Hand-over after my visit to a university lake and coast group. They inspect moorings and water intakes, and hire divers for jobs that a camera could do. They want a small tethered underwater ROV. They would take two a year, and the first has to be in students' hands this season. The students will maintain it themselves with hand tools.

What they need:

- Work to 30 m depth in fresh and sea water, sealed to IP68.
- Use their existing 50 m reel. It carries a 4 mm two-core data cable, which brings no power, and a separate 7 mm polypropylene line. The line must take all the pull. The reel's brake slips at 420 N.
- Go ahead, astern, up and down, and turn on the spot. Make 0.5 m/s in still water.
- One hour of mixed work per charge.
- Live HD picture that can look at least 40 degrees up and down, with 1,800 lumens of light.
- Carry 2.3 kg of instruments, split into two packs of similar weight.
- Come up by itself if the power fails.
- No more than 25 kg in air, because two people carry it down a bank and one lifts it out of the water.
- Fit a 900 x 700 x 400 mm transport box, with line and cable unhitched.
- Recharging, or swapping a damaged propulsion unit or lamp, must not bare the dry electronics. They work on wet jetties.

Money: they can spend about 6,000 euros per vehicle on parts and shop work, and that has to cover any tooling.

# The design

**What the lake and the reel impose**

At 30 m the water presses with 0.3 MPa. The reel can snatch with 420 N. My first mass estimate is 19.4 kg, but the pieces and cables add up to about 22.4 kg, so I size the hand lift for 220 N.

With a frontal area of about 0.1 m2 and a drag coefficient of 1.1, 0.5 m/s costs 0.5 x 1000 x 1.1 x 0.1 x 0.25 = 14 N. The data cable brings no power, so the battery goes aboard.

Two vehicles a year on 6,000 euros each leave no money for moulds. Everything must come from sheet, bar, pipe, printing or a catalogue.

**Lift on top, weight below**

One long pressure hull could supply all the buoyancy. The 17 foam slabs hold 8.2 litres and weigh 1.2 kg, so they lift about 6.9 kg. The same 160 mm pipe gains 20.1 g of displacement per millimetre and weighs 5.2 g, so it would need some 460 mm more. From dome to plugs the hull is already 490 mm long, and 950 mm does not fit the box. It would also put the lift low.

So I use a short hull, floats above it and steel below. The slabs are 400 x 24 x 50 mm, eight forward and nine aft. They are rigid PVC foam that crushes at 3 MPa; ordinary insulation foam of about 0.3 MPa would be at its limit. Ten stainless blocks of 0.57 kg sit on hangers and keels. The centre of buoyancy comes out about 47 mm above the centre of mass, which holds the vehicle upright without control.

**A frame that a router can cut**

Two side plates and two inner hangers are routed from 10 mm HDPE, joined by eight M8 stainless rods. Aluminium sheet of 4 mm would weigh 10.8 kg/m2 against 9.5, and would still weigh 6.8 kg/m2 in water, where HDPE floats. It would need more foam.

The rods at the middle and stern are where a hand and the line take hold. A bare rod lifted at its centre sees 220 x 460 / 4 = 25,300 N mm, or about 950 MPa at the thread's core against a proof stress of 450. I therefore sleeve both from nut to nut with 10 x 0.8 mm hard-drawn 316 tube. Bending together, the sleeve sees 380 MPa of its 500. The line is hitched 42 mm from the plate's middle, where 420 N gives 241 MPa. Just outside the sleeve the rod alone sees about 190 MPa.

The keels begin 10 mm ahead of the bow rod, so a push on it ashore has no lever. Keels that began at the ballast, 185 mm behind the rod and 88 mm ahead of the centre of mass, would let 220 x 88 / 185, or about 105 N, tip the vehicle forward. With a window cut in it, the longer part weighs 0.19 kg for the pair and displaces 0.20 litres. It moves the centres of mass and buoyancy forward alike, by 2 mm, so the trim holds.

**Four propellers and no shaft seal**

One central lifting propeller would blow onto the hull and leave its torque unbalanced. I put one on each side, between hanger and plate. They draw through the 110 mm gap between the float stacks, which is wider than their 97 mm nozzles. Two more below the aft stack's rear end drive ahead, and turn the vehicle on a 344 mm track. Left- and right-handed propellers cancel each other's torque. Sideways thrust isn't asked for, so there is none.

A dry motor needs a rubbing seal that students must look after. A flooded brushless motor with coated windings needs none. It drives the 76 mm propeller directly. The rated 0.4 N m takes 0.4 / 0.0318 = 12.6 A, and 3,000 rpm takes 3000 / 300 + 12.6 x 0.34 = 14.3 V, within the pack's nominal 14.8 V until it sags. Each controller is rated at 30 A. I expect 34 N per thruster, still to be measured.

Two acetal bushes run in the water. At 35 N the thrust face carries about 0.6 MPa at 1.2 m/s; the bush's maker must confirm its life at that. Nozzle, base, nose cone and propeller are printed in PA12.

**A hull made from water pipe**

A machined aluminium tube would take a large share of the budget. PVC pressure pipe of 160 x 7.7 mm needs only its ends bored. As a long tube it buckles at 2E(t/D)^3/(1-v^2), about 0.9 MPa for fresh PVC, three times the load. Creep will eat into that.

Turned 6061 flanges seal each end with two radial O-rings and one face ring. An acrylic dome closes the bow and a 10 mm cap the stern. A thin pipe liner guides the electronics past the step between pipe and flange.

The camera tilts on a small servo. Camera and cradle weigh under 30 g and balance within 15 mm of the axis, so they need less than 0.005 N m of its rated 0.06.

**Power and plugs**

The pack is 14.8 V and 16 Ah, or 237 Wh. Lamps, computer and link take about 40 W, which leaves 197 W on average for an hour of driving. All four thrusters at full power draw 50 A, and would empty it in about 18 minutes. A 70 A main fuse protects the thruster supply. The switch and data link branch off ahead of it, so the link outlives a blown main fuse.

All cables enter through the rear cap. Four thruster cables, two lamp cables and the tether end in sealed plugs with locking rings. Fixed glands would be cheaper, but every thruster change would then open the hull. A printed clamp squeezes the 4 mm tether by 15 % against a hanger, so no pull reaches its plug.

**Building it and mending it**

The hull is closed and vacuum-tested on the bench. Thrusters go on the plates and weights on plates and hangers, hangers join the saddles, then the rods draw the frame together. The hull rises into its saddles from below and two clamps hold it with four screws. Plugs, floats and ties come last.

For service the plugs come off. Then the hull drops out shut, or six screws release the cap and the whole electronics tray slides astern. For this, fingers, hex keys and screwdrivers are enough: hand tools, as asked. Nuts also need spanners, and a new speed controller a soldering iron.

**Check against the brief**

- **30 m and IP68:** to be tested. Fresh, the PVC tube stands three times the load, but creep and ovality must enter the sum before release, and it needs a long soak under pressure.
- **420 N on the line:** met by calculation, with 241 of 500 MPa in the sleeve and about 2 MPa of tear-out shear in the plate. So that the cable takes none, its slack for the line's stretch must be worked out.
- **Ahead, astern, up, down and turning:** met by the layout.
- **0.5 m/s:** to be tested with the line out. The hull needs 14 N of an expected 68 N.
- **One hour:** not shown. 197 W of drive uses the whole nominal charge; the group's mix of work has to be set against the pack's usable share, then confirmed on the water.
- **View and light:** tilt and light are met, with 45 degrees each way and 2 x 1,000 x 0.92 = 1,840 lumens through the lamps' acrylic. Live 1080p through 50 m of their cable is to be tested. A frame rod crosses the picture about 21 degrees below level. Above about 50 degrees the bow rod and the floats block it, so at full upward tilt little more than its lower half is clear. The group must say if that will do, or bow rod and floats move.
- **2.3 kg payload:** met when it replaces the four keel weights and is shared between the keels. All on one side, it would heel the vehicle by some 20 degrees. Packs bulkier than steel need some ballast put back.
- **Rises without power:** about 4 N in fresh water. To be tested with wet line and cable; sea water takes four more trim weights.
- **25 kg:** met, at about 22.4 kg, or 23.0 in sea trim. Packs weightless in water would put all keel weights back: 22.4 + 2.3 + 0.6 = 25.3 kg, a miss. I need their volume from the group; foam may have to come off instead.
- **Transport box:** met, at about 790 x 625 x 310 mm over knot, uncut tie ends and trim block.
- **Swaps and charging:** met for swaps. Keeping spray out while charging isn't shown until the membrane's maker states the water pressure it holds. Safe charging is missed until the relief valve's flow is known. The cables of lamps and lifting thrusters lie between saddles and hull, so swapping one of these also means lowering the hull, still shut. Charging uses a socket in the cap, with the small vent open. A bare vent would have to be kept out of the spray, so a membrane behind its plug lets warm air out and is meant to hold water back. Glue wouldn't hold on its PTFE, so it comes moulded into a nylon bush, which is pressed into the vent's stem. Warming the hull's 5 litres of air by 20 K within an hour drives out 5,000 x 20 / 293 / 60, or about 6 ml a minute; the membrane passes 50 at 0.07 bar. It slows the vacuum test. A failing cell gives off more gas than a small membrane passes, so the relief valve's flow must be checked against the pack maker's figure for such a cell.
- **6,000 euros:** not costed; parts and shop work must be priced before release. Pipe, routed sheet, studding and the absence of moulds serve it.
- **This season:** open until suppliers and shops give delivery times. Nothing waits for tooling.

Two weak spots remain. The lifting sleeves must be hard-drawn, as annealed tube would bend. The relief valve in the model below has no stated flow, and the design can't be released until that is settled for a failing cell.

design.py (build123d, millimetres) builds the pieces and their assembly, and ends with product, the parts list, where each made piece names the folder of its shop programs. Its other words: bodies: what moves as one, the first standing still; joins: how the copies of a body hold; joints: a tree, each at 0 in the pose drawn; flexible: thin and springy; cables: drawn only; order: each copy with the way it comes from, and how far; show: about six seconds of the product at work; yearly: how many are made in a year; spec: the ratings, loads, sizes and flows of such a product; drives: what moves each axis; tools: tool points with their payload; balances: it walks, flies, swims or balances. Part 1 of 3:

FILE: design.py
"""Tethered open-frame ROV. The bow looks along -y, port is +x, the keels stand on z = 0."""
import math

from build123d import *


# ---------------------------------------------------------------- frame
SHEET = 10  # HDPE sheet of plates, hangers and saddles
PLATE_X = 225  # inner face of a side plate
PLATE_TOP, PLATE_EDGE_R = 266, 2
BOW_Y, STERN_Y, CHIN_Z = -116, 665, 92
PLATE_OUTLINE = [(-5, PLATE_TOP, 100), (BOW_Y, 228, 55), (BOW_Y, 128, 55),  # (y, z, radius)
                 (-20, 0, 20), (570, 0, 60), (STERN_Y, 150, 100),  # keel, from below the bow rod, and stern
                 (STERN_Y, PLATE_TOP, 14)]
PLATE_WINDOWS = [[(5, 138, 22), (138, 138, 22), (138, 212, 22), (20, 212, 22)],
                 [(-54, CHIN_Z, 20), (-6, 28, 20), (162, 28, 20), (122, CHIN_Z, 20)],
                 [(290, 78, 25), (480, 78, 25), (480, 205, 25), (290, 205, 25)],
                 [(570, 95, 10), (630, 170, 30), (630, 208, 20), (570, 208, 20)]]
ROD_D, ROD_L, ROD_HOLE = 8, 520, 8.4  # studding of class A4-70
LEAD_IN = 1  # chamfer of rod holes and mortises
TOP_Z, UNDER_Z = 250, 226
BOW_ROD, CHIN_ROD, FORE_ROD, MID_ROD = (0, TOP_Z), (0, 107), (199, UNDER_Z), (285, TOP_Z)
AFT_ROD, TAIL_ROD, STERN_ROD = (468, UNDER_Z), (565, TOP_Z), (650, TOP_Z)
KEEL_ROD = (548, 25)
HANGER_RODS = [BOW_ROD, CHIN_ROD, FORE_ROD, AFT_ROD, TAIL_ROD]
TOP_RODS = [MID_ROD, STERN_ROD]  # a hand and the line take hold here, so they are sleeved from nut to nut
FREE_RODS = TOP_RODS + [KEEL_ROD]
RODS = HANGER_RODS + FREE_RODS
SLEEVED_RODS = [BOW_ROD, AFT_ROD]  # the aft sleeves
ROD_WASHER_T, ROD_NUT_H = 1.6, 6.8
HANGER_X = 103  # inner face of a hanger
SLEEVE_D, SLEEVE_WALL = 10, 0.8  # 316 tube, hard as drawn: 500 MPa proof
SLEEVE_WASHER_XS = (HANGER_X - ROD_WASHER_T, HANGER_X + SHEET)  # they bridge the holes' chamfers: 2 N m on the inner nuts presses the hangers with 11 MPa
SLEEVE_MID_L = 2 * (HANGER_X - ROD_WASHER_T)
NUT_X = PLATE_X - ROD_WASHER_T - ROD_NUT_H
SLEEVE_END_L = NUT_X - HANGER_X - SHEET - ROD_WASHER_T
SLEEVE_KEEL_L = 2 * NUT_X  # with the sleeves of the bow and aft rods, it sets the plates parallel

# ---------------------------------------------------------------- floats
SLAB_L, SLAB_T, SLAB_H = 400, 24, 50
FLOAT_Z = 240  # the slabs stand on the hangers' rails
FLOAT_TOP = FLOAT_Z + SLAB_H
FORE_STACK_Y, FORE_SLABS, STACK_GAP, AFT_SLABS = 11, 8, 110, 9
FORE_STACK_END = FORE_STACK_Y + FORE_SLABS * SLAB_T
AFT_STACK_Y = FORE_STACK_END + STACK_GAP
AFT_STACK_END = AFT_STACK_Y + AFT_SLABS * SLAB_T
SLAB_YS = [FORE_STACK_Y + k * SLAB_T for k in range(FORE_SLABS)] + [AFT_STACK_Y + k * SLAB_T for k in range(AFT_SLABS)]
TRIM_X, TRIM_L, TRIM_T, TRIM_H, TRIM_SLOPE = 108, 88, 13, 20, 9
CARD_AT, CARD_L, CARD_W, CARD_T, CARD_R = (-14, 119), 128, 88, 1, 2
TIE_W, TIE_T, TIE_HEAD = 4.8, 1.3, (8, 7.9, 5.6)
TIE_STUB_L, TIE_STUB_ANGLE = 16, 35  # the cut ends at the fore ties' heads
BOW_TAIL = [(-174, 200), (-163, 138)]  # (x, z): an uncut end that hangs under the first float tie
SMALL_TIE = (2.5, 1, (4.4, 4.4, 3.4))
LONG_TAIL_Y, LOOP_TAIL_Y, FORE_TIE_Y, SHORT_TAIL_Y, AFT_TAIL_Y, LAST_TAIL_Y = SLAB_YS[1] + SLAB_T / 2, *[SLAB_YS[k] for k in (5, 6, 7, 12, 16)]
BENT_TAIL_YS, AFT_TIE_YS = SLAB_YS[3:5], [SLAB_YS[k] for k in (10, 11, 13, 14, 15)]  # a tie on a seam holds both slabs
TIE_YS = sorted(BENT_TAIL_YS + AFT_TIE_YS + [LONG_TAIL_Y, LOOP_TAIL_Y, FORE_TIE_Y, SHORT_TAIL_Y, AFT_TAIL_Y, LAST_TAIL_Y])
TIE_HOLE, TIE_HOLE_Z = 7, FLOAT_Z - 2.5
BELT_Z = 279
KNOT_X, ROPE_D, TETHER_D = 188, 7, 4
# Ties carry the tether past the port thrusters: along the middle rod, by the belt and three float ties to the stern rod, and on to the line
TETHER_TIE_XS, BELT_TIE_X, STERN_TIE_X, LINE_TIE_RUN = (82, 112), 194, 168, 52
BAND_TIES = {SLAB_YS[10]: 22, SLAB_YS[13]: 28, SLAB_YS[16]: 20}  # a float tie's y: how far down its port slope
BAND_TIE_SKEW, STERN_TIE_SKEW = 45, 30  # a tie lies aslant round two things that cross
GRIP_AT, GRIP_L, GRIP_W, GRIP_T, GRIP_PITCH = (370, 205), 50, 34, 9, 20  # the tether's clamp, inside the starboard hanger
GRIP_GROOVE_W, GRIP_GROOVE_H, GRIP_MOUTH_R = 4.4, 3.4, 4  # squeezes the jacket by 15 %

# ---------------------------------------------------------------- pressure hull
HULL_Y, HULL_Z = 88, 140  # middle of the dome, on the front flange's face; the dome drops out behind the chin rod
TUBE_D, TUBE_WALL, TUBE_L, TUBE_SEAT_D, TUBE_SEAT_L = 160, 7.7, 340, 146, 25  # PVC-U pipe 160 x 7.7, ISO 1452
LEAD_L, LEAD_R = 2.5, 0.9  # 20 degree lead-in for the O-rings
FLANGE_BORE, NECK_D, NECK_L, COLLAR_L, SPIGOT_D, SPIGOT_L = 117, 152, 10.5, 4.5, 145.85, 22
NECK_FLAT = 73  # from the axis; it bears on the saddle's crown, and so holds the camera level
COLLAR_END = NECK_L + COLLAR_L
FLANGE_L = COLLAR_END + SPIGOT_L
RADIAL_RING, RADIAL_GROOVE_D, RADIAL_GROOVE_W, RADIAL_GROOVE_ZS = (140, 3), 141.2, 4, (19, 27)
FACE_RING, FACE_GROOVE_D, FACE_GROOVE_W, FACE_GROOVE_H = (125, 2.5), 126, 3.5, 1.9  # the ring hugs the groove's inner wall
BOLT_R, BOLTS, BOLT_TAP_L, BOLT_DRILL_L = 72.5, 6, 8, 10
EDGE = 0.5  # chamfer on turned edges
HULL_END = HULL_Y + 2 * COLLAR_END + TUBE_L
LINER_D, LINER_BORE = 125, 120  # PVC-U pipe 125 x 2.5, ISO 1452, sold 125 to 125.4 outside and 119 to 120.4 inside: a loose slide for the camera frame
LINER_SEAT_D, LINER_SEAT_L, LINER_PLAY, LINER_RAMP = 126, 5, 1, 2  # the ramp lifts the frame from the liner into the flange's bore
LINER_L = TUBE_L - 2 * (SPIGOT_L - LINER_SEAT_L) - LINER_PLAY
MOUTH = 1.5  # chamfer of the flange's bore and of the camera frame that enters it
DOME_R, DOME_WALL, DOME_RIM_D, DOME_RIM_T = 62, 4.5, 138, 9.5
RING_L, RING_BORE, RING_RECESS_D = 14, 126, 138.4
CAP_T, CAP_PILOT_D, CAP_PILOT_L = 10, FLANGE_BORE - 0.15, 2
DOWEL_D, DOWEL_L, DOWEL_HOLE, DOWEL_HOLE_L, DOWEL_R, DOWEL_ANGLE = 3, 14, 3.2, 6, 71.5, 30  # the cap goes on one way only
DOWEL_AT = (DOWEL_R * math.cos(math.radians(DOWEL_ANGLE)), DOWEL_R * math.sin(math.radians(DOWEL_ANGLE)))
PORT_R, PORT_HOLE, TETHER_PORT = 46, 10.2, (0, 20)  # M10 bulkhead fittings
PORT_ANGLES = {"port surge": 15, "port heave": 45, "starboard heave": 135, "starboard surge": 165, "port lamp": 75, "starboard lamp": 105,
               "depth": 345, "vent": 285, "switch": 225, "relief": 315, "charge": 255}
PORTS = {"tether": TETHER_PORT, **{name: (PORT_R * math.cos(math.radians(a)), PORT_R * math.sin(math.radians(a))) for name, a in PORT_ANGLES.items()}}
GLAND_AF, GLAND_H, GLAND_STEM, GLAND_RING, GLAND_GROOVE_H = 18, 18, 20, (12, 1.5), 1.15
VENT_SEAT_D, VENT_SEAT_L, VENT_BUSH_L, VENT_RIM_D, VENT_RIM_T, VENT_EYE, VENT_FILM_T = 6, 3.5, 3, 8, 1, 4, 0.3  # the membrane's bush, in the inner end of the vent's stem
# Each of the seven outside cables ends in a keyed, sealed plug: with these pulled, cap and tray draw out astern, or the hull comes down shut
WET_THREAD_D, WET_PITCH, WET_THREAD_L = 12, 1, 8  # the socket's barrel, which the plug's ring screws on
WET_NOSE_D, WET_NOSE_L, WET_KEY, WET_PLAY = 8.6, 8, 3.6, 0.05  # the key is a flat, so far from the axis
WET_PIN_D, WET_PIN_L, WET_PIN_R = 1.6, 4, 2.1
WET_COLLAR_D, WET_COLLAR_L, WET_BODY_D, WET_PLUG_L, WET_BOOT_L = 11, 3, 9, 30, 10
WET_RING_D, WET_RING_LIP, WET_FLUTES = 15.5, 3, 12  # 8 are left between neighbours for the fingers
CAP_OUT, CAP_IN = HULL_END + CAP_T, HULL_END - CAP_PILOT_L
PLUG_END = CAP_OUT + GLAND_H + WET_PLUG_L

# ---------------------------------------------------------------- hangers and saddles
SADDLE_YS = (HULL_Y + NECK_L / 2, HULL_END - NECK_L / 2)  # on the flanges' necks, outside their collars
SADDLE_TOP, SADDLE_FOOT, SADDLE_PLAY = 96, -32, 0.5
CLAMP_GAP, CLAMP_EAR, CLAMP_BOTTOM = 1, -55, -92  # with four screws out, the clamps let the hull down
CLAMP_TOP, CLAMP_X = SADDLE_FOOT - CLAMP_GAP, HANGER_X - 1
CLAMP_HALF = [(CLAMP_X, CLAMP_TOP, 2), (CLAMP_X, CLAMP_EAR, 3), (80, CLAMP_EAR, 4), (45, CLAMP_BOTTOM, 30)]
BARREL_AT, BARREL_D, BARREL_HOLE, CLAMP_HOLE, CLAMP_HOLE_L = (90, -16), 10, 10.2, 5.5, 25  # cross dowels M5 in the saddle's legs
CABLE_SLOT_END, CABLE_SLOT_W = (70, 62), 12  # from the hull's axis; open to the arch: the cables are laid in with their plugs on, and the hull shuts them in
HEAVE_WAY, LAMP_WAY, TETHER_WAY = (71.5, 59.5), (66, 58.5), (68, 65)  # where each lies in its slot
TENON_Z, TENON_H, MORTISE_W, RELIEF_R = 35, 30, 10.5, 4  # reliefs at the tenons' roots
SADDLE_SCREW_ZS, SADDLE_PILOT, SADDLE_PILOT_L = (2, 82), 3.7, 18
EAR_FRONT, EAR_BACK, RAIL_Z, HANGER_RAIL_Z, HANGER_END = -15, 10, 212, 125, 483
HANGER_OUTLINE = [(EAR_FRONT, PLATE_TOP, 12), (EAR_FRONT, CHIN_Z, 12),
                  (HANGER_END, CHIN_Z, 15), (HANGER_END, RAIL_Z, 20), (580, RAIL_Z, 20), (580, PLATE_TOP, 12), (552, PLATE_TOP, 10), (540, FLOAT_Z, 10),
                  (EAR_BACK, FLOAT_Z, 0), (EAR_BACK, PLATE_TOP, 10)]
HANGER_WINDOWS = [[(16, 170, 10), (46, 170, 10), (46, 222, 10), (16, 222, 10)],
                  [(112, HANGER_RAIL_Z, 20), (205, HANGER_RAIL_Z, 20), (205, RAIL_Z, 20), (112, RAIL_Z, 20)],
                  [(225, HANGER_RAIL_Z, 20), (335, HANGER_RAIL_Z, 20), (335, RAIL_Z, 20), (225, RAIL_Z, 20)]]
NOTCH_R, NOTCH_Z = 4, FLOAT_Z + 1  # the float ties pass under the slabs here
UPPER_TIE_Y, LOWER_TIE_Y = 306, 535  # the harness is tied inside the hangers' rails, and no free length of it can reach a blade
UPPER_RUN_Z, LOWER_RUN_Z, LAMP_RUN_Z = 226, 216, 221.5  # a heave cable at these ties, and the lamp cable above it at the second
CLIP_W, CLIP_T, CLIP_BEND, CLIP_HOLE, CLIP_SCREW_X, CLIP_END = 10, 1.2, 1, 4.4, 11, 16  # a P-clip on the hanger's aft edge holds the surge cable straight
CLIP_GAP, CLIP_PILOT, CLIP_PILOT_L = 0.2, 3, 15
CLIP_TOP = 2 * CLIP_T + CLIP_GAP

# ---------------------------------------------------------------- lamps
LAMP_X, LAMP_PIVOT, LAMP_DIP = 80, (0, 170), 25
LAMP_D, LAMP_L, LAMP_PIVOT_Z = 36, 42, 22
LAMP_THREAD_D, LAMP_PITCH, LAMP_THREAD_L, LAMP_RELIEF_D, LAMP_RELIEF_W = 32, 1, 7, 30.4, 2
LAMP_ROOM_D, LAMP_ROOM_L, LAMP_WIRE_HOLE = 20, 12, 5
LAMP_RING, LAMP_GROOVE_W, LAMP_GROOVE_H = (22, 2), 2.7, 1.5
LAMP_GLAND_TAP_L, LAMP_GLAND_DRILL_L, LAMP_GLAND_STEM, LAMP_CABLE_D = 12.5, 15, 10, 4.5
LAMP_TAP_L, LAMP_DRILL_L = 10.5, 12
WINDOW_D, WINDOW_T = 30, 4
BEZEL_LIP, BEZEL_EYE, BEZEL_POCKET_D, BEZEL_RELIEF_D, BEZEL_L = 2, 24, 30.4, 32.4, 8.5
BRACKET_W = 22

# ---------------------------------------------------------------- thrusters
PAD_X, PAD_W, PAD_Z, PAD_PITCH = 53, 28, 23, 19
THRUSTER_X = PLATE_X - PAD_X
HEAVE_AT = (FORE_STACK_END + STACK_GAP / 2, 228)  # (y, z) of the nozzles' mouths
SURGE_AT = (505, 175)  # three bores astern of the heave stream, and level with the middle of the frontal area
NOZZLE_R, NOZZLE_TAIL_R, NOZZLE_BORE_R, NOZZLE_L = 48.5, 45.5, 39, 45
HUB_R, ARMS, ARM_ANGLE = 20, 4, 45
FOOT_R, FOOT_W, FOOT_L, FOOT_SCREW_Z, FOOT_SCREW_R, PRINT_PLAY = 44, 8, 12, 6.5, 47, 0.2
BASE_FRONT, BASE_WEB, BASE_BACK, BASE_BORE_R, CONE_PILOT_L = -8, -3, 4, 17.5, 1.5
BEARING_TUBE_D, BEARING_TUBE_END, STATOR_Z, STATOR_L, BUSH_D, SHAFT_D = 12, 20, 3, 16, 7, 5
NOSE_TIP, TAIL_FRONT, TAIL_TIP = -42, 31.5, 68
CONE_SCREW_Y, CONE_SCREW_Z = 13.5, -12
ROTOR_R, ROTOR_FRONT, ROTOR_BACK, PROP_SCREW_X = 16.5, STATOR_Z - 1, 26, 9
ROTOR_GAP, SKIRT_STEP = 0.6, 7  # the magnet ring runs inside the base's lip, and the propeller's skirt outside it
PROP_R, PROP_PITCH, PROP_BACK, BLADES, BLADE_Z, BLADE_EDGE = 38, 75, 30, 3, 21, 0.9
BLADE_SECTIONS = [(15, 19, 3.4), (23, 27, 2.8), (31, 31, 2.2), (39, 21, 1.6)]  # (radius, chord, thickness)
COLLAR_Z, SHAFT_FLAT, END_PLAY, SKIRT_GAP = -7.2, 2.2, 0.2, 1  # play at each bush's flange; the skirt stays clear when the rotor has taken it up
# The propeller's own pressure drives water through nose cone, base, stator, bell and hub: some 50 ml/s, which the motor's 88 W warm by under 1 K.
FLUSH_R, FLUSH_D, NOSE_FLUSH_D, TAIL_DRAIN_D = 12, 5, 4, 4  # four holes in line with the arms, which also drain and rinse it
CABLE_D, CABLE_IN_R, CABLE_OUT_Z = 6, 12, -18  # the cable is potted into the base with epoxy, which is not drawn
CLIP_PILOT_AT = (HANGER_END, SURGE_AT[1] - CLIP_SCREW_X, SHEET / 2)

# ---------------------------------------------------------------- ballast
# With its cables it weighs 22.4 kg and displaces 22.8 l, so it rises with 4 N in fresh water. The centres of mass and of buoyancy
# both lie at y = 273, 283 behind the keels' toe; that of mass is 47 the lower.
BALLAST_L, BALLAST_H, BALLAST_T, BALLAST_PITCH, BALLAST_TAP_L, BALLAST_DRILL_L = 72, 50, 20, 40, 11, 14
KEEL_SEATS = [(221 + (BALLAST_L + 2) * k, 29) for k in range(3)]  # (y, z); the last is spare
KEEL_WEIGHTS = KEEL_SEATS[:2]
HANGER_WEIGHTS = [(137 + (BALLAST_L + 2) * k, 106) for k in range(3)]
TRIM_WEIGHT_D = 35  # 150 g; the spare seats take the four more that sea water asks for
TRIM_SEATS = [(158, 138), (215, 85), (260, 85), (505, 60)]

# ---------------------------------------------------------------- tray and electronics (z from the tray's underside)
TRAY_Z = 3  # above the hull's axis: the battery and its ties clear the flange's bore by 3.5
TRAY_T, TRAY_BEND_R, TRAY_W, TRAY_TAB_W, TRAY_CORNER_R = 3, 3, 104, 50, 3
TRAY_FRONT, TRAY_BODY, TRAY_UP, TRAY_DOWN = 122, (133, 423), 24, -22
TRAY_FRAME_SCREW, TRAY_CAP_SCREW, CAP_TAP_L, CAP_DRILL_L = (16, 16), (14, -14), 7.5, 9  # (x, z)
STANDOFF_D, DECK_Z = 4.2, 10
COMPUTER_SIZE, MODEM_SIZE, JACK_Y = (56, 85), (40, 65), 220  # their jacks open aft at JACK_Y, with 46 free for plug and lead
COMPUTER_AT, MODEM_AT, BOARD_AT = (21, JACK_Y - COMPUTER_SIZE[1] / 2), (-30, JACK_Y - MODEM_SIZE[1] / 2), (0, 314)
COMPUTER_HOLES = [(x, y) for x in (-24.5, 24.5) for y in (-39, 19)]  # Raspberry Pi pattern, 58 x 49
MODEM_HOLES = [(x, y) for x in (-16, 16) for y in (-28.5, 28.5)]
RJ45_NOSE, RJ45_GRIP, RJ45_X, RJ45_Z = (11.7, 14, 6.6), (13, 25, 10), -18, 8.5  # IEC 60603-7; x and z on the computer
USB_NOSE, USB_GRIP, USB_X, USB_Z = (12, 10, 4.5), (16, 28, 8), 1, 13  # USB-A, in the upper port
CONTACT = 0.06  # the spring of a plug's contacts and latch, drawn as interference
BOARD_W, BOARD_L, BOARD_T, BOARD_R, BOARD_HOLE, BOARD_LEAD_HOLE = 96, 96, 1.6, 3, 3.2, 4.4
BOARD_HOLES = [(-43, -43), (43, -43), (-26.5, 43), (26.5, 43)]
ESC_XS, ESC_Y, ESC_SIZE = (14, -14, 39, -39), 400, (17, 32, 6)
SOCKETS = {"plus": (-26.5, 16), "minus": (26.5, 16), **{f"esc {k + 1}": (x, 43) for k, x in enumerate(ESC_XS)}, "signals": (0, -1),
           "port lamp": (42, -4), "starboard lamp": (-42, -4), "switch": (-42, -15), "imu": (-42, -29), "depth": (42, -29),
           "computer": (10, -42), "modem": (-22, -42), "servo": (28, -42)}
MAIN_LEAD_WAY, SWITCH_LEAD_WAY, SWITCH_LEAD_AT = 14, 8, (-24, 368)  # holes in the deck
GROMMET_WALL, GROMMET_LIP, GROMMET_FLANGE_T = 1.5, 1.5, 1.5
BATTERY_Y, BATTERY_SIZE, BATTERY_TIE_YS, BATTERY_PAD_T = 216, (75, 180, 42), (178, 253), 2
BATTERY_END = BATTERY_Y + BATTERY_SIZE[1] / 2
PLUG_AT, PLUG_Z, PLUG_BODY, PLUG_NOSE, PLUG_PITCH = (33, 378), -14, (11, 22, 22), (8, 8, 19), 11  # XT90 on edge; (x, y) where its halves meet
PLUG_FEET = [(s * 10, -PLUG_BODY[1] / 2) for s in (1, -1)]
FUSE_AT, FUSE_BOX, FUSE_FEET = (0, 376), (25, 68, 24), [(0, -38), (0, 38)]  # holds a MIDI fuse, ISO 8820-5, and two ring lugs
RELAY_AT, RELAY_BOX, RELAY_FEET = (-33, 391), (28, 30, 26), [(-8, 28), (8, 28)]
FOOT_T, FOOT_RIM = 3, 4
SWITCH_FUSE_AT, SWITCH_FUSE_SIZE = (-45, 325), (10, 30, 12)
IMU_AT, DESICCANT_AT = (-36, 143), (45, 216)  # the compass lies at the bow, across from the servo and 160 ahead of the main leads
FRAME_D = FLANGE_BORE - 0.6  # located by the turned flange alone; the narrowest liner leaves it 2.6 of play
FRAME_T, FRAME_RIM_L, FRAME_RIM_WALL, FRAME_WAY = 6, 11, 3, (44, 20)
SERVO_X, SERVO_ARM_T, SERVO_EAR_YS, SERVO_EAR_T, SPLINE_D, SPLINE_TOP = 34.3, 8, (-19.2, 8.6), 2.5, 4.8, 13.8
SERVO_CASE = (22.8, 12.2, 6.8, 15.9, 6.1)  # length, width, above and below the ears, axis from the short end
HORN_D, HORN_L, HORN_W, HORN_T, HORN_TOP = 7, 7, 4, 3.5, SPLINE_TOP + 1
CHEEK_X, CHEEK_T, CAMERA_Y, CAMERA_W, CAMERA_PITCH, TILT = 18, 5, 5, 32, 28, 45

UP = (Align.CENTER, Align.CENTER, Align.MIN)
DOWN = (Align.CENTER, Align.CENTER, Align.MAX)
AHEAD, ASTERN = (Align.CENTER, Align.MAX, Align.CENTER), (Align.CENTER, Align.MIN, Align.CENTER)
SIDES = (1, -1)  # port, starboard


def outline(corners, plane=Plane.XY):
    """A flat shape through (u, v, corner radius)."""
    with BuildSketch(plane) as shape:
        with BuildLine():
            Polyline(*[c[:2] for c in corners], close=True)
        make_face()
        for u, v, *radius in corners:
            if radius and radius[0]:
                fillet(shape.vertices().sort_by_distance((u, v, 0))[0], radius[0])
    return shape.sketch


def hole_pattern(holes):
    """Circles from {diameter: places}."""
    with BuildSketch() as pattern:
        for d, places in holes.items():
            with Locations(*places):
                Circle(d / 2)
    return pattern.sketch


def at(base, points):
    return [(base[0] + x, base[1] + y) for x, y in points]


def pad_holes():
    """(y, z) of the thrusters' mounting screws in a side plate."""
    square = [(a * PAD_PITCH / 2, b * PAD_PITCH / 2) for a in SIDES for b in SIDES]
    return at((HEAVE_AT[0], HEAVE_AT[1] - PAD_Z), square) + at((SURGE_AT[0] + PAD_Z, SURGE_AT[1]), square)


def weight_holes(weights):
    return [(y + s * BALLAST_PITCH / 2, z) for y, z in weights for s in SIDES]


PLATE_HOLES = {ROD_HOLE: RODS, TIE_HOLE: [(y, TIE_HOLE_Z) for y in TIE_YS], 6.6: weight_holes(KEEL_SEATS) + TRIM_SEATS, 3.4: pad_holes()}
SADDLE_SCREWS = [(y, HULL_Z + z) for y in SADDLE_YS for z in SADDLE_SCREW_ZS]
GRIP_SCREWS = at(GRIP_AT, [(0, s * GRIP_PITCH / 2) for s in SIDES])
MORTISES = [(y, HULL_Z + TENON_Z) for y in SADDLE_YS]
HANGER_HOLES = {ROD_HOLE: HANGER_RODS, 6.6: weight_holes(HANGER_WEIGHTS), 5.5: SADDLE_SCREWS + [LAMP_PIVOT] + GRIP_SCREWS}
SADDLE_HOLES = {BARREL_HOLE: [(s * BARREL_AT[0], BARREL_AT[1]) for s in SIDES]}
STANDOFFS_M3 = at(BOARD_AT, BOARD_HOLES) + at(MODEM_AT, MODEM_HOLES)
STANDOFFS_M25 = at(COMPUTER_AT, COMPUTER_HOLES)
POWER_SCREWS = at(FUSE_AT, FUSE_FEET) + at(RELAY_AT, RELAY_FEET) + at(PLUG_AT, PLUG_FEET)
LEAD_WAYS = {MAIN_LEAD_WAY: at(BOARD_AT, [SOCKETS["plus"], SOCKETS["minus"]]), SWITCH_LEAD_WAY: [SWITCH_LEAD_AT]}
BATTERY_SLOTS = [(s * (BATTERY_SIZE[0] / 2 + 1.5), y) for y in BATTERY_TIE_YS for s in SIDES]


# ================================================================ frame
def mouths(part, places, reach):
    """The edges, on both faces of a sheet, of the openings at these places."""
    return part.edges().filter_by(Plane.XY).filter_by(lambda e: any(math.dist(tuple(e @ 0.5)[:2], place) < reach for place in places))


def make_side_plate():
    with BuildPart() as plate:
        extrude(outline(PLATE_OUTLINE), amount=SHEET, dir=(0, 0, 1))
        for window in PLATE_WINDOWS:
            extrude(outline(window), amount=SHEET, dir=(0, 0, 1), mode=Mode.SUBTRACT)
        fillet(plate.edges().filter_by(Plane.XY), PLATE_EDGE_R)
        extrude(hole_pattern(PLATE_HOLES), amount=SHEET, mode=Mode.SUBTRACT)
        chamfer(mouths(plate, RODS, ROD_HOLE / 2 + 0.1), LEAD_IN)
    return plate.part


def mortises():
    with BuildSketch() as slots:
        with Locations(*MORTISES):
            SlotCenterToCenter(TENON_H + 0.2, MORTISE_W, rotation=90)
    return slots.sketch


def hanger_plan():
    """The hanger's outline with its windows and notches."""
    rim, windows = outline(HANGER_OUTLINE), [outline(window) for window in HANGER_WINDOWS]
    with BuildSketch() as plan:
        add(rim)
        add(windows, mode=Mode.SUBTRACT)
        with Locations(*[(y, NOTCH_Z) for y in TIE_YS], (EAR_BACK + NOTCH_R, FLOAT_Z)):
            Circle(NOTCH_R, mode=Mode.SUBTRACT)
    return plan.sketch


def make_hanger():
    with BuildPart() as hanger:
        extrude(hanger_plan(), amount=SHEET, dir=(0, 0, 1))
        extrude(mortises(), amount=SHEET, mode=Mode.SUBTRACT)
        chamfer(mouths(hanger, MORTISES, MORTISE_W / 2 + 0.1), LEAD_IN)
        extrude(hole_pattern(HANGER_HOLES), amount=SHEET, mode=Mode.SUBTRACT)
        chamfer(mouths(hanger, HANGER_RODS, ROD_HOLE / 2 + 0.1), LEAD_IN)
        with Locations(Location(CLIP_PILOT_AT, (0, 90, 0))):
            Cylinder(CLIP_PILOT / 2, CLIP_PILOT_L, align=DOWN, mode=Mode.SUBTRACT)
    return hanger.part


def saddle_plan():
    """An arch that is open below, with a tenon and a cable slot at each side."""
    seat = (NECK_D + SADDLE_PLAY) / 2
    with BuildSketch() as plan:
        with Locations((0, SADDLE_FOOT)):
            Rectangle(2 * HANGER_X, SADDLE_TOP - SADDLE_FOOT, align=(Align.CENTER, Align.MIN))
        with Locations((0, TENON_Z)):
            RectangleRounded(2 * (HANGER_X + SHEET), TENON_H, 2)
        with Locations(*[(s * HANGER_X, TENON_Z + t * (TENON_H / 2 + RELIEF_R)) for s in SIDES for t in SIDES]):
            Circle(RELIEF_R, mode=Mode.SUBTRACT)
        with BuildSketch(mode=Mode.SUBTRACT) as arch:
            Circle(seat)
            Rectangle(TUBE_D, 2 * NECK_FLAT, mode=Mode.INTERSECT)
            fillet(arch.vertices().group_by(Axis.Y)[-1], RELIEF_R)
            Rectangle(2 * seat, seat, align=(Align.CENTER, Align.MAX))
        fillet(plan.vertices().group_by(Axis.Y)[0].filter_by(lambda v: abs(v.X) < seat + 1), 3)
        with Locations((0, CABLE_SLOT_END[1])):
            SlotCenterToCenter(2 * CABLE_SLOT_END[0], CABLE_SLOT_W, mode=Mode.SUBTRACT)
        fillet(plan.vertices().filter_by(lambda v: abs(v.Y - CABLE_SLOT_END[1]) < CABLE_SLOT_W / 2 + 0.1 and abs(v.X) < CABLE_SLOT_END[0] - 1), 2)
    return plan.sketch


def make_saddle():
    with BuildPart() as saddle:
        extrude(saddle_plan(), amount=SHEET / 2, both=True)
        extrude(hole_pattern(SADDLE_HOLES), amount=SHEET, both=True, mode=Mode.SUBTRACT)
        with Locations(*[Location((s * HANGER_X, z, 0), (0, 90 * s, 0)) for s in SIDES for z in SADDLE_SCREW_ZS]):
            Cylinder(SADDLE_PILOT / 2, SADDLE_PILOT_L, align=DOWN, mode=Mode.SUBTRACT)
        with Locations(*[Location((s * BARREL_AT[0], SADDLE_FOOT, 0), (90, 0, 0)) for s in SIDES]):
            Cylinder(CLAMP_HOLE / 2, CLAMP_HOLE_L, align=DOWN, mode=Mode.SUBTRACT)
    return saddle.part


def clamp_plan():
    rim = outline(CLAMP_HALF + [(-x, *rest) for x, *rest in CLAMP_HALF[::-1]])
    with BuildSketch() as plan:
        add(rim)
        Circle(NECK_D / 2, mode=Mode.SUBTRACT)
        fillet(plan.vertices().group_by(Axis.Y)[-1].filter_by(lambda v: abs(v.X) < NECK_D / 2), 3)
    return plan.sketch


def make_saddle_clamp():
    with BuildPart() as clamp:
        extrude(clamp_plan(), amount=SHEET / 2, both=True)
        with Locations(*[Location((s * BARREL_AT[0], CLAMP_EAR, 0), (90, 0, 0)) for s in SIDES]):
            Cylinder(CLAMP_HOLE / 2, CLAMP_TOP - CLAMP_EAR, align=DOWN, mode=Mode.SUBTRACT)
    return clamp.part


def sleeve(length):
    with BuildPart() as tube:
        Cylinder(SLEEVE_D / 2, length)
        Hole(SLEEVE_D / 2 - SLEEVE_WALL)
    return tube.part


def make_middle_sleeve():
    return sleeve(SLEEVE_MID_L)


def make_end_sleeve():
    return sleeve(SLEEVE_END_L)


def make_keel_sleeve():
    return sleeve(SLEEVE_KEEL_L)


def make_trim_weight():
    hole = tapped_hole(6, 1, BALLAST_TAP_L, BALLAST_DRILL_L)
    with BuildPart() as weight:
        Cylinder(TRIM_WEIGHT_D / 2, BALLAST_T, align=DOWN)
        add(hole, mode=Mode.SUBTRACT)
    return weight.part


def make_ballast_weight():
    hole = tapped_hole(6, 1, BALLAST_TAP_L, BALLAST_DRILL_L)
    with BuildPart() as weight:
        Box(BALLAST_L, BALLAST_H, BALLAST_T, align=DOWN)
        with GridLocations(BALLAST_PITCH, 0, 2, 1):
            add(hole, mode=Mode.SUBTRACT)
    return weight.part


# ================================================================ floats and ties
def make_float_slab():
    with BuildPart() as slab:  # rigid closed-cell PVC foam of 150 kg/m3, which crushes at 3 MPa against 0.3 at 30 m; listed as foam
        Box(SLAB_L, SLAB_T, SLAB_H, align=(Align.CENTER, Align.MIN, Align.MIN))
    return slab.part


def make_trim_block():
    low = TRIM_H - TRIM_L * math.tan(math.radians(TRIM_SLOPE))
    with BuildPart() as block:
        extrude(outline([(0, 0), (TRIM_L, 0), (TRIM_L, low), (0, TRIM_H)], Plane.XZ), amount=TRIM_T, dir=(0, -1, 0))
    return block.part


def make_name_card():
    with BuildPart() as card:
        with BuildSketch():
            RectangleRounded(CARD_L, CARD_W, CARD_R)
        extrude(amount=CARD_T)
    return card.part


def cable_tie(loop, head, tail=None, size=(TIE_W, TIE_T, TIE_HEAD), stub=0):
    """A nylon tie drawn tight round the loop (x, z). head: (x, z, its turn about y); tail: arcs (x, y) of an uncut end outside the port plate."""
    inner, (width, thick, lock) = outline(loop), size
    with BuildPart() as tie:
        with BuildSketch(Plane.XZ):
            add(inner)
            offset(amount=thick)
            add(inner, mode=Mode.SUBTRACT)
        extrude(amount=width / 2, both=True)
        with Locations(Location((head[0], 0, head[1]), (0, head[2], 0))):
            Box(*lock, align=UP)
        if stub:
            with Locations(Location((head[0], 0, head[1] + lock[2] / 2), (0, TIE_STUB_ANGLE, 0))):
                Box(stub, width, thick, align=(Align.MAX, Align.CENTER, Align.CENTER))
        if tail:
            with Locations(Location((PLATE_X + SHEET, 0, TOP_Z), (0, 90, 0))):
                Box(*lock, align=UP)
            with BuildSketch(Plane.XY.offset(TOP_Z)):
                with BuildLine():
                    run = Line((PLATE_X + SHEET + 1, 0), (PLATE_X + SHEET + 8, 0))
                    for point in tail:
                        run = TangentArc(run @ 1, point, tangent=run % 1)
                trace(line_width=thick)
            extrude(amount=width / 2, both=True)
    return tie.part


def make_float_tie(head_x, tail=None, stub=0):
    half = [(SLAB_L / 2, FLOAT_TOP), (PLATE_X + SHEET, PLATE_TOP), (PLATE_X + SHEET, FLOAT_Z)]
    return cable_tie(half + [(-x, z) for x, z in half[::-1]], (head_x, FLOAT_TOP, 0), tail, stub=stub)


def make_long_tailed_tie():
    band, x = make_float_tie(57, [(330, 6)], TIE_STUB_L), BOW_TAIL[0][0]
    with BuildPart() as tie:
        add(band)
        with Locations((x, 0, FLOAT_Z)):
            Box(*TIE_HEAD, align=DOWN)
        with BuildSketch(Plane.XZ):
            with BuildLine():
                Line((x, FLOAT_Z - 1), BOW_TAIL[0])
                TangentArc(*BOW_TAIL, tangent=(0, -1))
            trace(line_width=TIE_T)
        extrude(amount=TIE_W / 2, both=True)
    return tie.part


def box_loop(x0, x1, z0, z1, r=0):
    return [(x0, z0, r), (x1, z0, r), (x1, z1), (x0, z1)]


def make_belt_tie():
    return cable_tie(box_loop(-SLAB_L / 2, SLAB_L / 2, AFT_STACK_Y, AFT_STACK_END), (130, AFT_STACK_Y, 180))


def make_battery_tie():
    return cable_tie(box_loop(-BATTERY_SIZE[0] / 2, BATTERY_SIZE[0] / 2, -BATTERY_SIZE[2] - BATTERY_PAD_T, TRAY_T, 5), (BATTERY_SIZE[0] / 2, -15, 90))


def harness_tie(low, high):
    """Round a hanger's rail and the cables on its inner face, which run between these heights."""
    far, near, r = HANGER_X + SHEET, HANGER_X - CABLE_D, CABLE_D / 2
    return cable_tie([(far, FLOAT_Z), (far, RAIL_Z), (HANGER_X, RAIL_Z), (near, low - r), (near, high + r), (HANGER_X, FLOAT_Z)], (far, UNDER_Z, 90))


def make_upper_harness_tie():
    return harness_tie(UPPER_RUN_Z, UPPER_RUN_Z)


def make_lower_harness_tie():
    return harness_tie(LOWER_RUN_Z, LAMP_RUN_Z)


def make_cable_clip():
    loop, bend = (CABLE_D + CLIP_T) / 2, CLIP_BEND + CLIP_T / 2  # to the middle of the band
    axis, leg = CLIP_T + CABLE_D / 2, CLIP_TOP - CLIP_T / 2
    fall = math.degrees(math.asin((axis - leg - bend) / (loop + bend)))
    neck = (loop + bend) * math.cos(math.radians(fall))
    with BuildPart() as clip:
        with BuildLine(Plane.XZ) as path:
            Line((CLIP_END, CLIP_T / 2), (0, CLIP_T / 2))
            CenterArc((0, axis), loop, -90, -270 - fall)
            CenterArc((neck, leg + bend), bend, 180 - fall, 90 + fall)
            Line((neck, leg), (CLIP_END, leg))
        with BuildSketch(Plane((CLIP_END, 0, CLIP_T / 2), x_dir=(0, 1, 0), z_dir=(-1, 0, 0))):
            Rectangle(CLIP_W, CLIP_T)
        sweep(path=path.line)
        with Locations((CLIP_SCREW_X, 0)):
            Hole(CLIP_HOLE / 2)
        fillet(clip.edges().filter_by(Axis.Z).group_by(Axis.X)[-1], 0.4 * CLIP_W)
    return clip.part


def skew_half(width, skew):
    """Half the room that a rod, band or cable takes in a small tie that crosses it at this angle."""
    return (width / math.cos(math.radians(skew)) + SMALL_TIE[0] * math.tan(math.radians(skew))) / 2


def lashing(core, skew=0):
    """A small tie round a sleeve or rope and the tether that lies on it."""
    r, wide, slim = core / 2, skew_half(core, skew), skew_half(TETHER_D, skew)
    half = [(wide, -r, r - 0.1), (wide, r / 2, 2), (slim, r + TETHER_D, TETHER_D / 2)]
    return cable_tie(half + [(-x, *rest) for x, *rest in half[::-1]], (0, -r, 180), size=SMALL_TIE)


def make_tether_tie():
    return lashing(SLEEVE_D)


def make_stern_tie():
    return lashing(SLEEVE_D, STERN_TIE_SKEW)


def make_line_tie():
    return lashing(ROPE_D)


def make_band_tie():
    half = skew_half(TIE_W, BAND_TIE_SKEW)  # slipped under the belt or a float tie, whose outer face is z = 0
    return cable_tie([(-half, -TIE_T), (half, -TIE_T), (half, TETHER_D, 1), (-half, TETHER_D, 1)], (half, TETHER_D / 2 + 0.5, 90), size=SMALL_TIE)


def make_tether_clamp():
    half = GRIP_L / 2
    shoe = outline([(-half, GRIP_GROOVE_H, GRIP_MOUTH_R), (half, GRIP_GROOVE_H, GRIP_MOUTH_R), (half, GRIP_T), (-half, GRIP_T)], Plane.XZ)
    with BuildPart() as clamp:  # presses the tether against the hanger, so that no pull reaches its plug
        Box(GRIP_L, GRIP_W, GRIP_T, align=UP)
        fillet(clamp.edges().filter_by(Axis.Z), 5)
        Box(GRIP_L, GRIP_GROOVE_W, GRIP_T, align=UP, mode=Mode.SUBTRACT)
        extrude(shoe, amount=GRIP_GROOVE_W / 2, both=True)
        with GridLocations(0, GRIP_PITCH, 1, 2):
            Hole(5.5 / 2)
    return clamp.part


def round_turns(core):
    """Three turns of the rope on a rod or sleeve of this diameter."""
    with BuildPart() as turns:
        with Locations(*[Location((k * (ROPE_D - 1), 0, 0), (0, 90, 0)) for k in (-1, 0, 1)]):
            Torus((core + ROPE_D) / 2, ROPE_D / 2)
    return turns.part


def make_anchor_knot():
    return round_turns(SLEEVE_D)  # backs up the hitch, on the sleeved aft rod between hanger and plate


def make_rope_knot():
    turns = round_turns(SLEEVE_D)
    with BuildPart() as knot:  # takes the line's pull on the stern rod's sleeve, with its free end
        add(turns)
        with Locations(Plane((0, 3, SLEEVE_D / 2 + ROPE_D / 2), z_dir=(5, 2, 4))):
            Cylinder(ROPE_D / 2 - 0.3, 52, align=UP)
    return knot.part


# ================================================================ pressure hull
def turned(profile):
    """The half section (radius, z) of a turned piece."""
    return outline(profile, Plane.XZ)


def drilled(d, depth):
    """The half section of a blind hole that ends in the drill's point, entering at z = 0 toward -z."""
    return [(0, 0), (d / 2, 0), (d / 2, -depth), (0, -depth - 0.3 * d)]


def tapped_hole(d, pitch, tap_l, drill_l):
    with BuildPart() as hole:
        revolve(turned(drilled(d - pitch, drill_l)), Axis.Z)
        Cylinder(d / 2, tap_l, align=DOWN)
    return hole.part


def make_hull_tube():
    bore, seat, out = TUBE_D / 2 - TUBE_WALL, TUBE_SEAT_D / 2, TUBE_D / 2
    end = [(out, 0), (seat + LEAD_R, 0), (seat, LEAD_L), (seat, TUBE_SEAT_L), (bore, TUBE_SEAT_L + 2)]
    with BuildPart() as tube:
        revolve(turned(end + [(r, TUBE_L - z) for r, z in end[::-1]]), Axis.Z)
    return tube.part


def make_hull_liner():
    with BuildPart() as liner:
        Cylinder(LINER_D / 2, LINER_L)
        Hole(LINER_BORE / 2)
    return liner.part


def make_seal_flange():
    bore, neck, collar, spigot, seat, floor = FLANGE_BORE / 2, NECK_D / 2, TUBE_D / 2, SPIGOT_D / 2, LINER_SEAT_D / 2, FLANGE_L - LINER_SEAT_L
    hole = tapped_hole(3, 0.5, BOLT_TAP_L, BOLT_DRILL_L)
    with BuildPart() as flange:
        revolve(turned([(bore + MOUTH, 0), (neck - EDGE, 0), (neck, EDGE), (neck, NECK_L), (collar - EDGE, NECK_L), (collar, NECK_L + EDGE),
                        (collar, COLLAR_END - EDGE), (collar - EDGE, COLLAR_END), (spigot, COLLAR_END), (spigot, FLANGE_L - LEAD_L), (spigot - LEAD_R, FLANGE_L),
                        (seat + LEAD_IN, FLANGE_L), (seat, FLANGE_L - LEAD_IN), (seat, floor), (bore + LINER_RAMP, floor), (bore, floor - LINER_RAMP), (bore, MOUTH)]), Axis.Z)
        for z in RADIAL_GROOVE_ZS:
            revolve(turned(box_loop(RADIAL_GROOVE_D / 2, collar, z, z + RADIAL_GROOVE_W)), Axis.Z, mode=Mode.SUBTRACT)
        revolve(turned(box_loop(FACE_GROOVE_D / 2, FACE_GROOVE_D / 2 + FACE_GROOVE_W, 0, FACE_GROOVE_H)), Axis.Z, mode=Mode.SUBTRACT)
        with Locations((0, NECK_FLAT)):
            Box(NECK_D, 10, NECK_L, align=(Align.CENTER, Align.MIN, Align.MIN), mode=Mode.SUBTRACT)
        with Locations(DOWEL_AT):
            Cylinder(DOWEL_HOLE / 2, DOWEL_HOLE_L, align=UP, mode=Mode.SUBTRACT)
        with PolarLocations(BOLT_R, BOLTS):
            add(hole, rotation=(180, 0, 0), mode=Mode.SUBTRACT)
    return flange.part


def make_dome_ring():
    bore, recess, out = RING_BORE / 2, RING_RECESS_D / 2, NECK_D / 2
    with BuildPart() as ring:
        revolve(turned([(recess + EDGE, 0), (out - EDGE, 0), (out, EDGE), (out, RING_L - EDGE), (out - EDGE, RING_L), (bore + EDGE, RING_L), (bore, RING_L - EDGE),
                        (bore, DOME_RIM_T), (recess, DOME_RIM_T), (recess, EDGE)]), Axis.Z)
        with PolarLocations(BOLT_R, BOLTS):
            Hole(3.4 / 2)
    return ring.part


def make_rear_cap():
    out, pilot = NECK_D / 2, CAP_PILOT_D / 2
    hole = tapped_hole(4, 0.7, CAP_TAP_L, CAP_DRILL_L)
    with BuildPart() as cap:  # z points into the hull
        revolve(turned([(0, -CAP_T), (out - EDGE, -CAP_T), (out, EDGE - CAP_T), (out, -EDGE), (out - EDGE, 0), (pilot, 0),
                        (pilot, CAP_PILOT_L - EDGE), (pilot - EDGE, CAP_PILOT_L), (0, CAP_PILOT_L)]), Axis.Z)
        with PolarLocations(BOLT_R, BOLTS):
            Hole(3.4 / 2)
        with Locations(*PORTS.values()):
            Hole(PORT_HOLE / 2)
        with Locations(DOWEL_AT):
            Hole((DOWEL_D - 0.02) / 2)  # reamed for a press fit
        with Locations(*[(s * TRAY_CAP_SCREW[0], TRAY_Z + TRAY_CAP_SCREW[1], CAP_PILOT_L) for s in SIDES]):
            add(hole, mode=Mode.SUBTRACT)
    return cap.part


def make_dome():
    with BuildPart() as dome:
        Sphere(DOME_R)
        split(bisect_by=Plane.XY)
        Cylinder(DOME_RIM_D / 2, DOME_RIM_T, align=UP)
        Sphere(DOME_R - DOME_WALL, mode=Mode.SUBTRACT)
    return dome.part


def make_bulkhead_fitting(stem, top_d, top_h, bore=0):
    """M10 body with its O-ring groove under a hexagon: penetrator, socket, vent, relief valve, switch and depth sensor."""
    with BuildPart() as body:  # a penetrator's rubber seal on its cable is not drawn
        with BuildSketch():
            RegularPolygon(GLAND_AF / 2, 6, major_radius=False)
        extrude(amount=7)
        Cylinder(top_d / 2, top_h, align=UP)
        chamfer(body.edges().group_by(Axis.Z)[-1], 1)
        Cylinder(10 / 2, stem, align=DOWN)
        revolve(turned(box_loop(5.8, 7.9, 0, GLAND_GROOVE_H)), Axis.Z, mode=Mode.SUBTRACT)
        if bore:
            Hole(bore / 2)
    return body.part


def make_vent():
    body = make_bulkhead_fitting(GLAND_STEM, 15, 15)
    with BuildPart() as vent:  # its passage from this bore to the plug is not drawn
        add(body)
        with Locations((0, 0, -GLAND_STEM)):
            Cylinder(VENT_SEAT_D / 2, VENT_SEAT_L, align=UP, mode=Mode.SUBTRACT)
    return vent.part


def make_vent_membrane():
    eye, out, rim, film = VENT_EYE / 2, (VENT_SEAT_D + 0.06) / 2, VENT_RIM_D / 2, -VENT_RIM_T / 2  # oversize for a press fit
    with BuildPart() as membrane:  # holds spray back while the vent is open for charging
        revolve(turned([(0, film), (0, film - VENT_FILM_T), (eye, film - VENT_FILM_T), (eye, -VENT_RIM_T), (rim, -VENT_RIM_T), (rim, 0), (out, 0),
                        (out, VENT_BUSH_L - 0.3), (out - 0.3, VENT_BUSH_L), (eye, VENT_BUSH_L), (eye, film)]), Axis.Z)
    return membrane.part


def wet_key(play=0):
    """The section of a plug's nose, with its flat."""
    with BuildSketch() as key:
        Circle(WET_NOSE_D / 2 + play)
        with Locations((0, WET_KEY + play)):
            Rectangle(WET_NOSE_D, WET_NOSE_D, align=(Align.CENTER, Align.MIN), mode=Mode.SUBTRACT)
    return key.sketch


def make_wet_socket(poles):
    body, room = make_bulkhead_fitting(GLAND_STEM, WET_THREAD_D, GLAND_H), Plane.XY.offset(GLAND_H) * wet_key(WET_PLAY)
    with BuildPart() as half:  # potted, so that the hull stays tight with the plug out or its cable cut
        add(body)
        extrude(room, amount=WET_NOSE_L + WET_PLAY, dir=(0, 0, -1), mode=Mode.SUBTRACT)
        with Locations((0, 0, GLAND_H - WET_NOSE_L)):
            with PolarLocations(WET_PIN_R, poles):
                Hole(WET_PIN_D / 2, WET_PIN_L + 0.5)
    return half.part


def make_wet_plug(poles, cable_d):
    collar, body, key = WET_COLLAR_D / 2, WET_BODY_D / 2, wet_key()
    with BuildPart() as plug:  # moulded on its cable; z from the socket's rim. The O-ring on its nose is not drawn
        revolve(turned([(0, 0), (collar, 0), (collar, WET_COLLAR_L), (body, WET_COLLAR_L), (body, WET_PLUG_L - WET_BOOT_L), (cable_d / 2 + 0.8, WET_PLUG_L), (0, WET_PLUG_L)]), Axis.Z)
        extrude(key, amount=WET_NOSE_L, dir=(0, 0, -1))
        chamfer(plug.edges().group_by(Axis.Z)[0], 0.4)
        with Locations((0, 0, -WET_NOSE_L)):
            with PolarLocations(WET_PIN_R, poles):
                Cylinder(WET_PIN_D / 2, WET_PIN_L, align=DOWN)
        with Locations((0, 0, WET_PLUG_L)):
            Hole(cable_d / 2, WET_BOOT_L)
    return plug.part

def make_plug_ring():
    out, thread, lip, top = WET_RING_D / 2, WET_THREAD_D / 2, WET_BODY_D / 2 + 0.2, WET_COLLAR_L + WET_RING_LIP
    with BuildPart() as ring:  # captive on the plug, whose collar it draws onto the socket
        revolve(turned([(thread, -WET_THREAD_L), (out, -WET_THREAD_L), (out, top - 1), (out - 1, top), (lip, top), (lip, WET_COLLAR_L), (thread, WET_COLLAR_L)]), Axis.Z)
        with PolarLocations(out + 0.5, WET_FLUTES):
            Hole(1)
    return ring.part


# ================================================================ lamps (z from the window's seat toward the cable)
def make_lamp_body():
    out, thread, room, step = LAMP_D / 2, LAMP_THREAD_D / 2, LAMP_ROOM_D / 2, LAMP_THREAD_L + LAMP_RELIEF_W
    gland, pivot = tapped_hole(10, 1.5, LAMP_GLAND_TAP_L, LAMP_GLAND_DRILL_L), tapped_hole(5, 0.8, LAMP_TAP_L, LAMP_DRILL_L)
    with BuildPart() as body:
        revolve(turned([(room, 0), (thread - 0.7, 0), (thread, 0.7), (thread, LAMP_THREAD_L), (LAMP_RELIEF_D / 2, LAMP_THREAD_L), (LAMP_RELIEF_D / 2, step),
                        (out - EDGE, step), (out, step + EDGE), (out, LAMP_L - 2), (out - 2, LAMP_L), (LAMP_WIRE_HOLE / 2, LAMP_L),
                        (LAMP_WIRE_HOLE / 2, LAMP_ROOM_L), (room, LAMP_ROOM_L)]), Axis.Z)
        revolve(turned(box_loop(LAMP_RING[0] / 2, LAMP_RING[0] / 2 + LAMP_GROOVE_W, 0, LAMP_GROOVE_H)), Axis.Z, mode=Mode.SUBTRACT)
        with Locations((0, 0, LAMP_L)):
            add(gland, mode=Mode.SUBTRACT)
        with Locations(Location((out, 0, LAMP_PIVOT_Z), (0, 90, 0))):
            add(pivot, mode=Mode.SUBTRACT)
    return body.part


def make_lamp_bezel():
    out, thread, front = LAMP_D / 2, LAMP_THREAD_D / 2, -WINDOW_T - BEZEL_LIP
    with BuildPart() as bezel:
        revolve(turned([(BEZEL_EYE / 2 + 1, front), (out - 1, front), (out, front + 1), (out, BEZEL_L - EDGE), (out - EDGE, BEZEL_L), (thread, BEZEL_L), (thread, 0),
                        (BEZEL_RELIEF_D / 2, 0), (BEZEL_RELIEF_D / 2, -LAMP_RELIEF_W), (BEZEL_POCKET_D / 2, -LAMP_RELIEF_W), (BEZEL_POCKET_D / 2, -WINDOW_T),
                        (BEZEL_EYE / 2, -WINDOW_T), (BEZEL_EYE / 2, front + 1)]), Axis.Z)
    return bezel.part


def make_lamp_window():
    with BuildPart() as window:
        Cylinder(WINDOW_D / 2, WINDOW_T, align=DOWN)
    return window.part


def make_lamp_bracket():
    with BuildPart() as bracket:
        with Locations((HANGER_X - LAMP_X, 0, 0)):
            Box(10, BRACKET_W, BRACKET_W, align=(Align.MAX, Align.CENTER, Align.CENTER))
        fillet(bracket.edges().filter_by(Axis.X), 4)
        Hole(LAMP_D / 2)
        with Locations(Rot(0, 90, 0)):
            Hole(5.5 / 2)
    return bracket.part


def make_led_module():
    with BuildPart() as led:  # star board with driver, under a lens
        revolve(turned([(0, 1), (9, 1), (9, 2.5), (4, LAMP_ROOM_L - 3), (9.5, LAMP_ROOM_L - 3), (9.5, LAMP_ROOM_L), (0, LAMP_ROOM_L)]), Axis.Z)
    return led.part


# ================================================================ thruster (z with the flow, the pad toward +x)
def ogive(radius, start, tip):
    """Half section of a cone that leaves a cylinder at start and ends round at tip."""
    with BuildSketch(Plane.XZ) as shape:
        with BuildLine():
            Bezier((radius, start), (radius, start + 0.5 * (tip - start)), (0.3 * radius, tip), (0, tip))
            Polyline((0, tip), (0, start), (radius, start))
        make_face()
    return shape.sketch


def strut(root, tip):
    """A streamlined arm along x between two sections (x, middle z, chord, thickness)."""
    with BuildPart() as arm:
        for x, z, chord, thick in (root, tip):
            with BuildSketch(Plane.YZ.offset(x)):
                with Locations((0, z)):
                    Ellipse(thick / 2, chord / 2)
        loft()
    return arm.part


def make_thruster_nozzle():
    arm = strut((HUB_R - 4, 38.5, 10, 3), (NOZZLE_TAIL_R - 2, 38.5, 9, 3))
    with BuildPart() as nozzle:
        revolve(turned([(NOZZLE_R, 0, 2), (NOZZLE_R, 14, 5), (NOZZLE_TAIL_R, 20, 5), (NOZZLE_TAIL_R, NOZZLE_L, 1.2), (42.5, NOZZLE_L, 1.2),
                        (NOZZLE_BORE_R, 35, 20), (NOZZLE_BORE_R, 8, 10), (44.5, 0, 2)]), Axis.Z)
        with BuildSketch(Plane.YZ.offset(NOZZLE_TAIL_R - 3)):  # mounting pad
            with Locations((0, PAD_Z)):
                RectangleRounded(PAD_W, PAD_W, 4.5)
        extrude(amount=PAD_X - NOZZLE_TAIL_R + 3)
        revolve(ogive(HUB_R, TAIL_FRONT, TAIL_TIP), Axis.Z)  # tail cone
        with PolarLocations(0, ARMS, ARM_ANGLE):
            add(arm)
        revolve(ogive(HUB_R - 2.5, TAIL_FRONT, TAIL_TIP - 4), Axis.Z, mode=Mode.SUBTRACT)
        with Locations((0, 0, TAIL_TIP)):
            Hole(TAIL_DRAIN_D / 2, 8)  # lets air, water and sand out
        with PolarLocations(0, ARMS, ARM_ANGLE):  # pockets for the base's feet
            with Locations((FOOT_R, 0, 0)):
                Box(10, FOOT_W + 2 * PRINT_PLAY, FOOT_L, align=(Align.MAX, Align.CENTER, Align.MIN), mode=Mode.SUBTRACT)
            with Locations(Location((FOOT_SCREW_R, 0, FOOT_SCREW_Z), (0, 90, 0))):
                Cylinder(6.2 / 2, 3, align=UP, mode=Mode.SUBTRACT)
                Cylinder(3.2 / 2, 5, align=DOWN, mode=Mode.SUBTRACT)
        with Locations(Plane.YZ.offset(PAD_X)):  # seats for heat-set inserts
            with Locations((0, PAD_Z)):
                with GridLocations(PAD_PITCH, PAD_PITCH, 2, 2):
                    Cylinder(4 / 2, 7.5, align=DOWN, mode=Mode.SUBTRACT)
    return nozzle.part


def cable_slot():
    with BuildSketch(Plane.XY.offset(CABLE_OUT_Z - 2)) as slot:
        with Locations((-CABLE_IN_R - 6, 0)):
            SlotCenterToCenter(12, CABLE_D + 0.8)
    return slot.sketch


def make_thruster_base():
    arm = strut((HUB_R - 2, (BASE_FRONT + BASE_BACK) / 2, 11.5, 5), (FOOT_R - 8, FOOT_SCREW_Z, 10.5, 6.5))
    tube, seat = (BEARING_TUBE_D - PRINT_PLAY) / 2, BASE_FRONT + CONE_PILOT_L
    with BuildPart() as foot:
        with Locations((FOOT_R - PRINT_PLAY / 2, 0, 1)):
            Box(9, FOOT_W, FOOT_L - 1, align=(Align.MAX, Align.CENTER, Align.MIN))
        chamfer(foot.edges().group_by(Axis.Z)[-1], EDGE)
    with BuildPart() as base:
        revolve(turned([(BUSH_D / 2, BASE_WEB), (BASE_BORE_R, BASE_WEB), (BASE_BORE_R, BASE_FRONT), (HUB_R, BASE_FRONT), (HUB_R, BASE_BACK),
                        (18, BASE_BACK), (18, 6.3), (ROTOR_R + ROTOR_GAP, 6.3), (ROTOR_R + ROTOR_GAP, 0),  # labyrinth lip inside the propeller's skirt
                        (7.5, 0), (7.5, STATOR_Z), (tube, STATOR_Z), (tube, BEARING_TUBE_END - EDGE), (tube - EDGE, BEARING_TUBE_END), (BUSH_D / 2, BEARING_TUBE_END)]), Axis.Z)
        with PolarLocations(0, ARMS, ARM_ANGLE):
            add(arm)
            add(foot.part)
            with Locations(Location((FOOT_R, 0, FOOT_SCREW_Z), (0, 90, 0))):
                Cylinder(2.3 / 2, 11, align=DOWN, mode=Mode.SUBTRACT)
        revolve(turned(box_loop(18, HUB_R + 2, BASE_BACK, SKIRT_STEP)), Axis.Z, mode=Mode.SUBTRACT)  # the arms stay clear of the skirt
        with Locations(*[(0, s * CONE_SCREW_Y, seat) for s in SIDES]):
            Cylinder(4.6, -seat, align=UP)
            Cylinder(2.3 / 2, -seat, align=UP, mode=Mode.SUBTRACT)
        extrude(cable_slot(), amount=BASE_WEB - CABLE_OUT_Z + 2, mode=Mode.SUBTRACT)
        with Locations((-CABLE_IN_R, 0)):
            Hole(CABLE_D / 2 + 0.7)
        with PolarLocations(FLUSH_R, ARMS, ARM_ANGLE):
            Hole(FLUSH_D / 2)
        with Locations((HUB_R, 0, BASE_FRONT)):  # reaches the collar's screw, and drains
            Box(8, 4.5, 3.5, align=UP, mode=Mode.SUBTRACT)
    return base.part


def make_nose_cone():
    with BuildPart() as cone:
        revolve(ogive(HUB_R, BASE_FRONT, NOSE_TIP), Axis.Z)
        with Locations((0, 0, BASE_FRONT)):
            Cylinder(BASE_BORE_R - PRINT_PLAY, CONE_PILOT_L, align=UP)
        chamfer(cone.edges().group_by(Axis.Z)[-1], EDGE)
        with Locations((0, 0, BASE_WEB)):
            Hole(8, 10)  # room for the shaft collar
        extrude(cable_slot(), amount=-CABLE_OUT_Z, mode=Mode.SUBTRACT)
        with Locations((-CABLE_IN_R + 3, 0, BASE_WEB)):
            Box(6, CABLE_D + 0.8, 10, align=DOWN, mode=Mode.SUBTRACT)
        with Locations(*[(0, s * CONE_SCREW_Y, CONE_SCREW_Z) for s in SIDES]):
            Hole(3.2 / 2)
            Cylinder(6.2 / 2, 30, align=DOWN, mode=Mode.SUBTRACT)
        with PolarLocations(FLUSH_R, ARMS, ARM_ANGLE):
            Hole(NOSE_FLUSH_D / 2)
    return cone.part
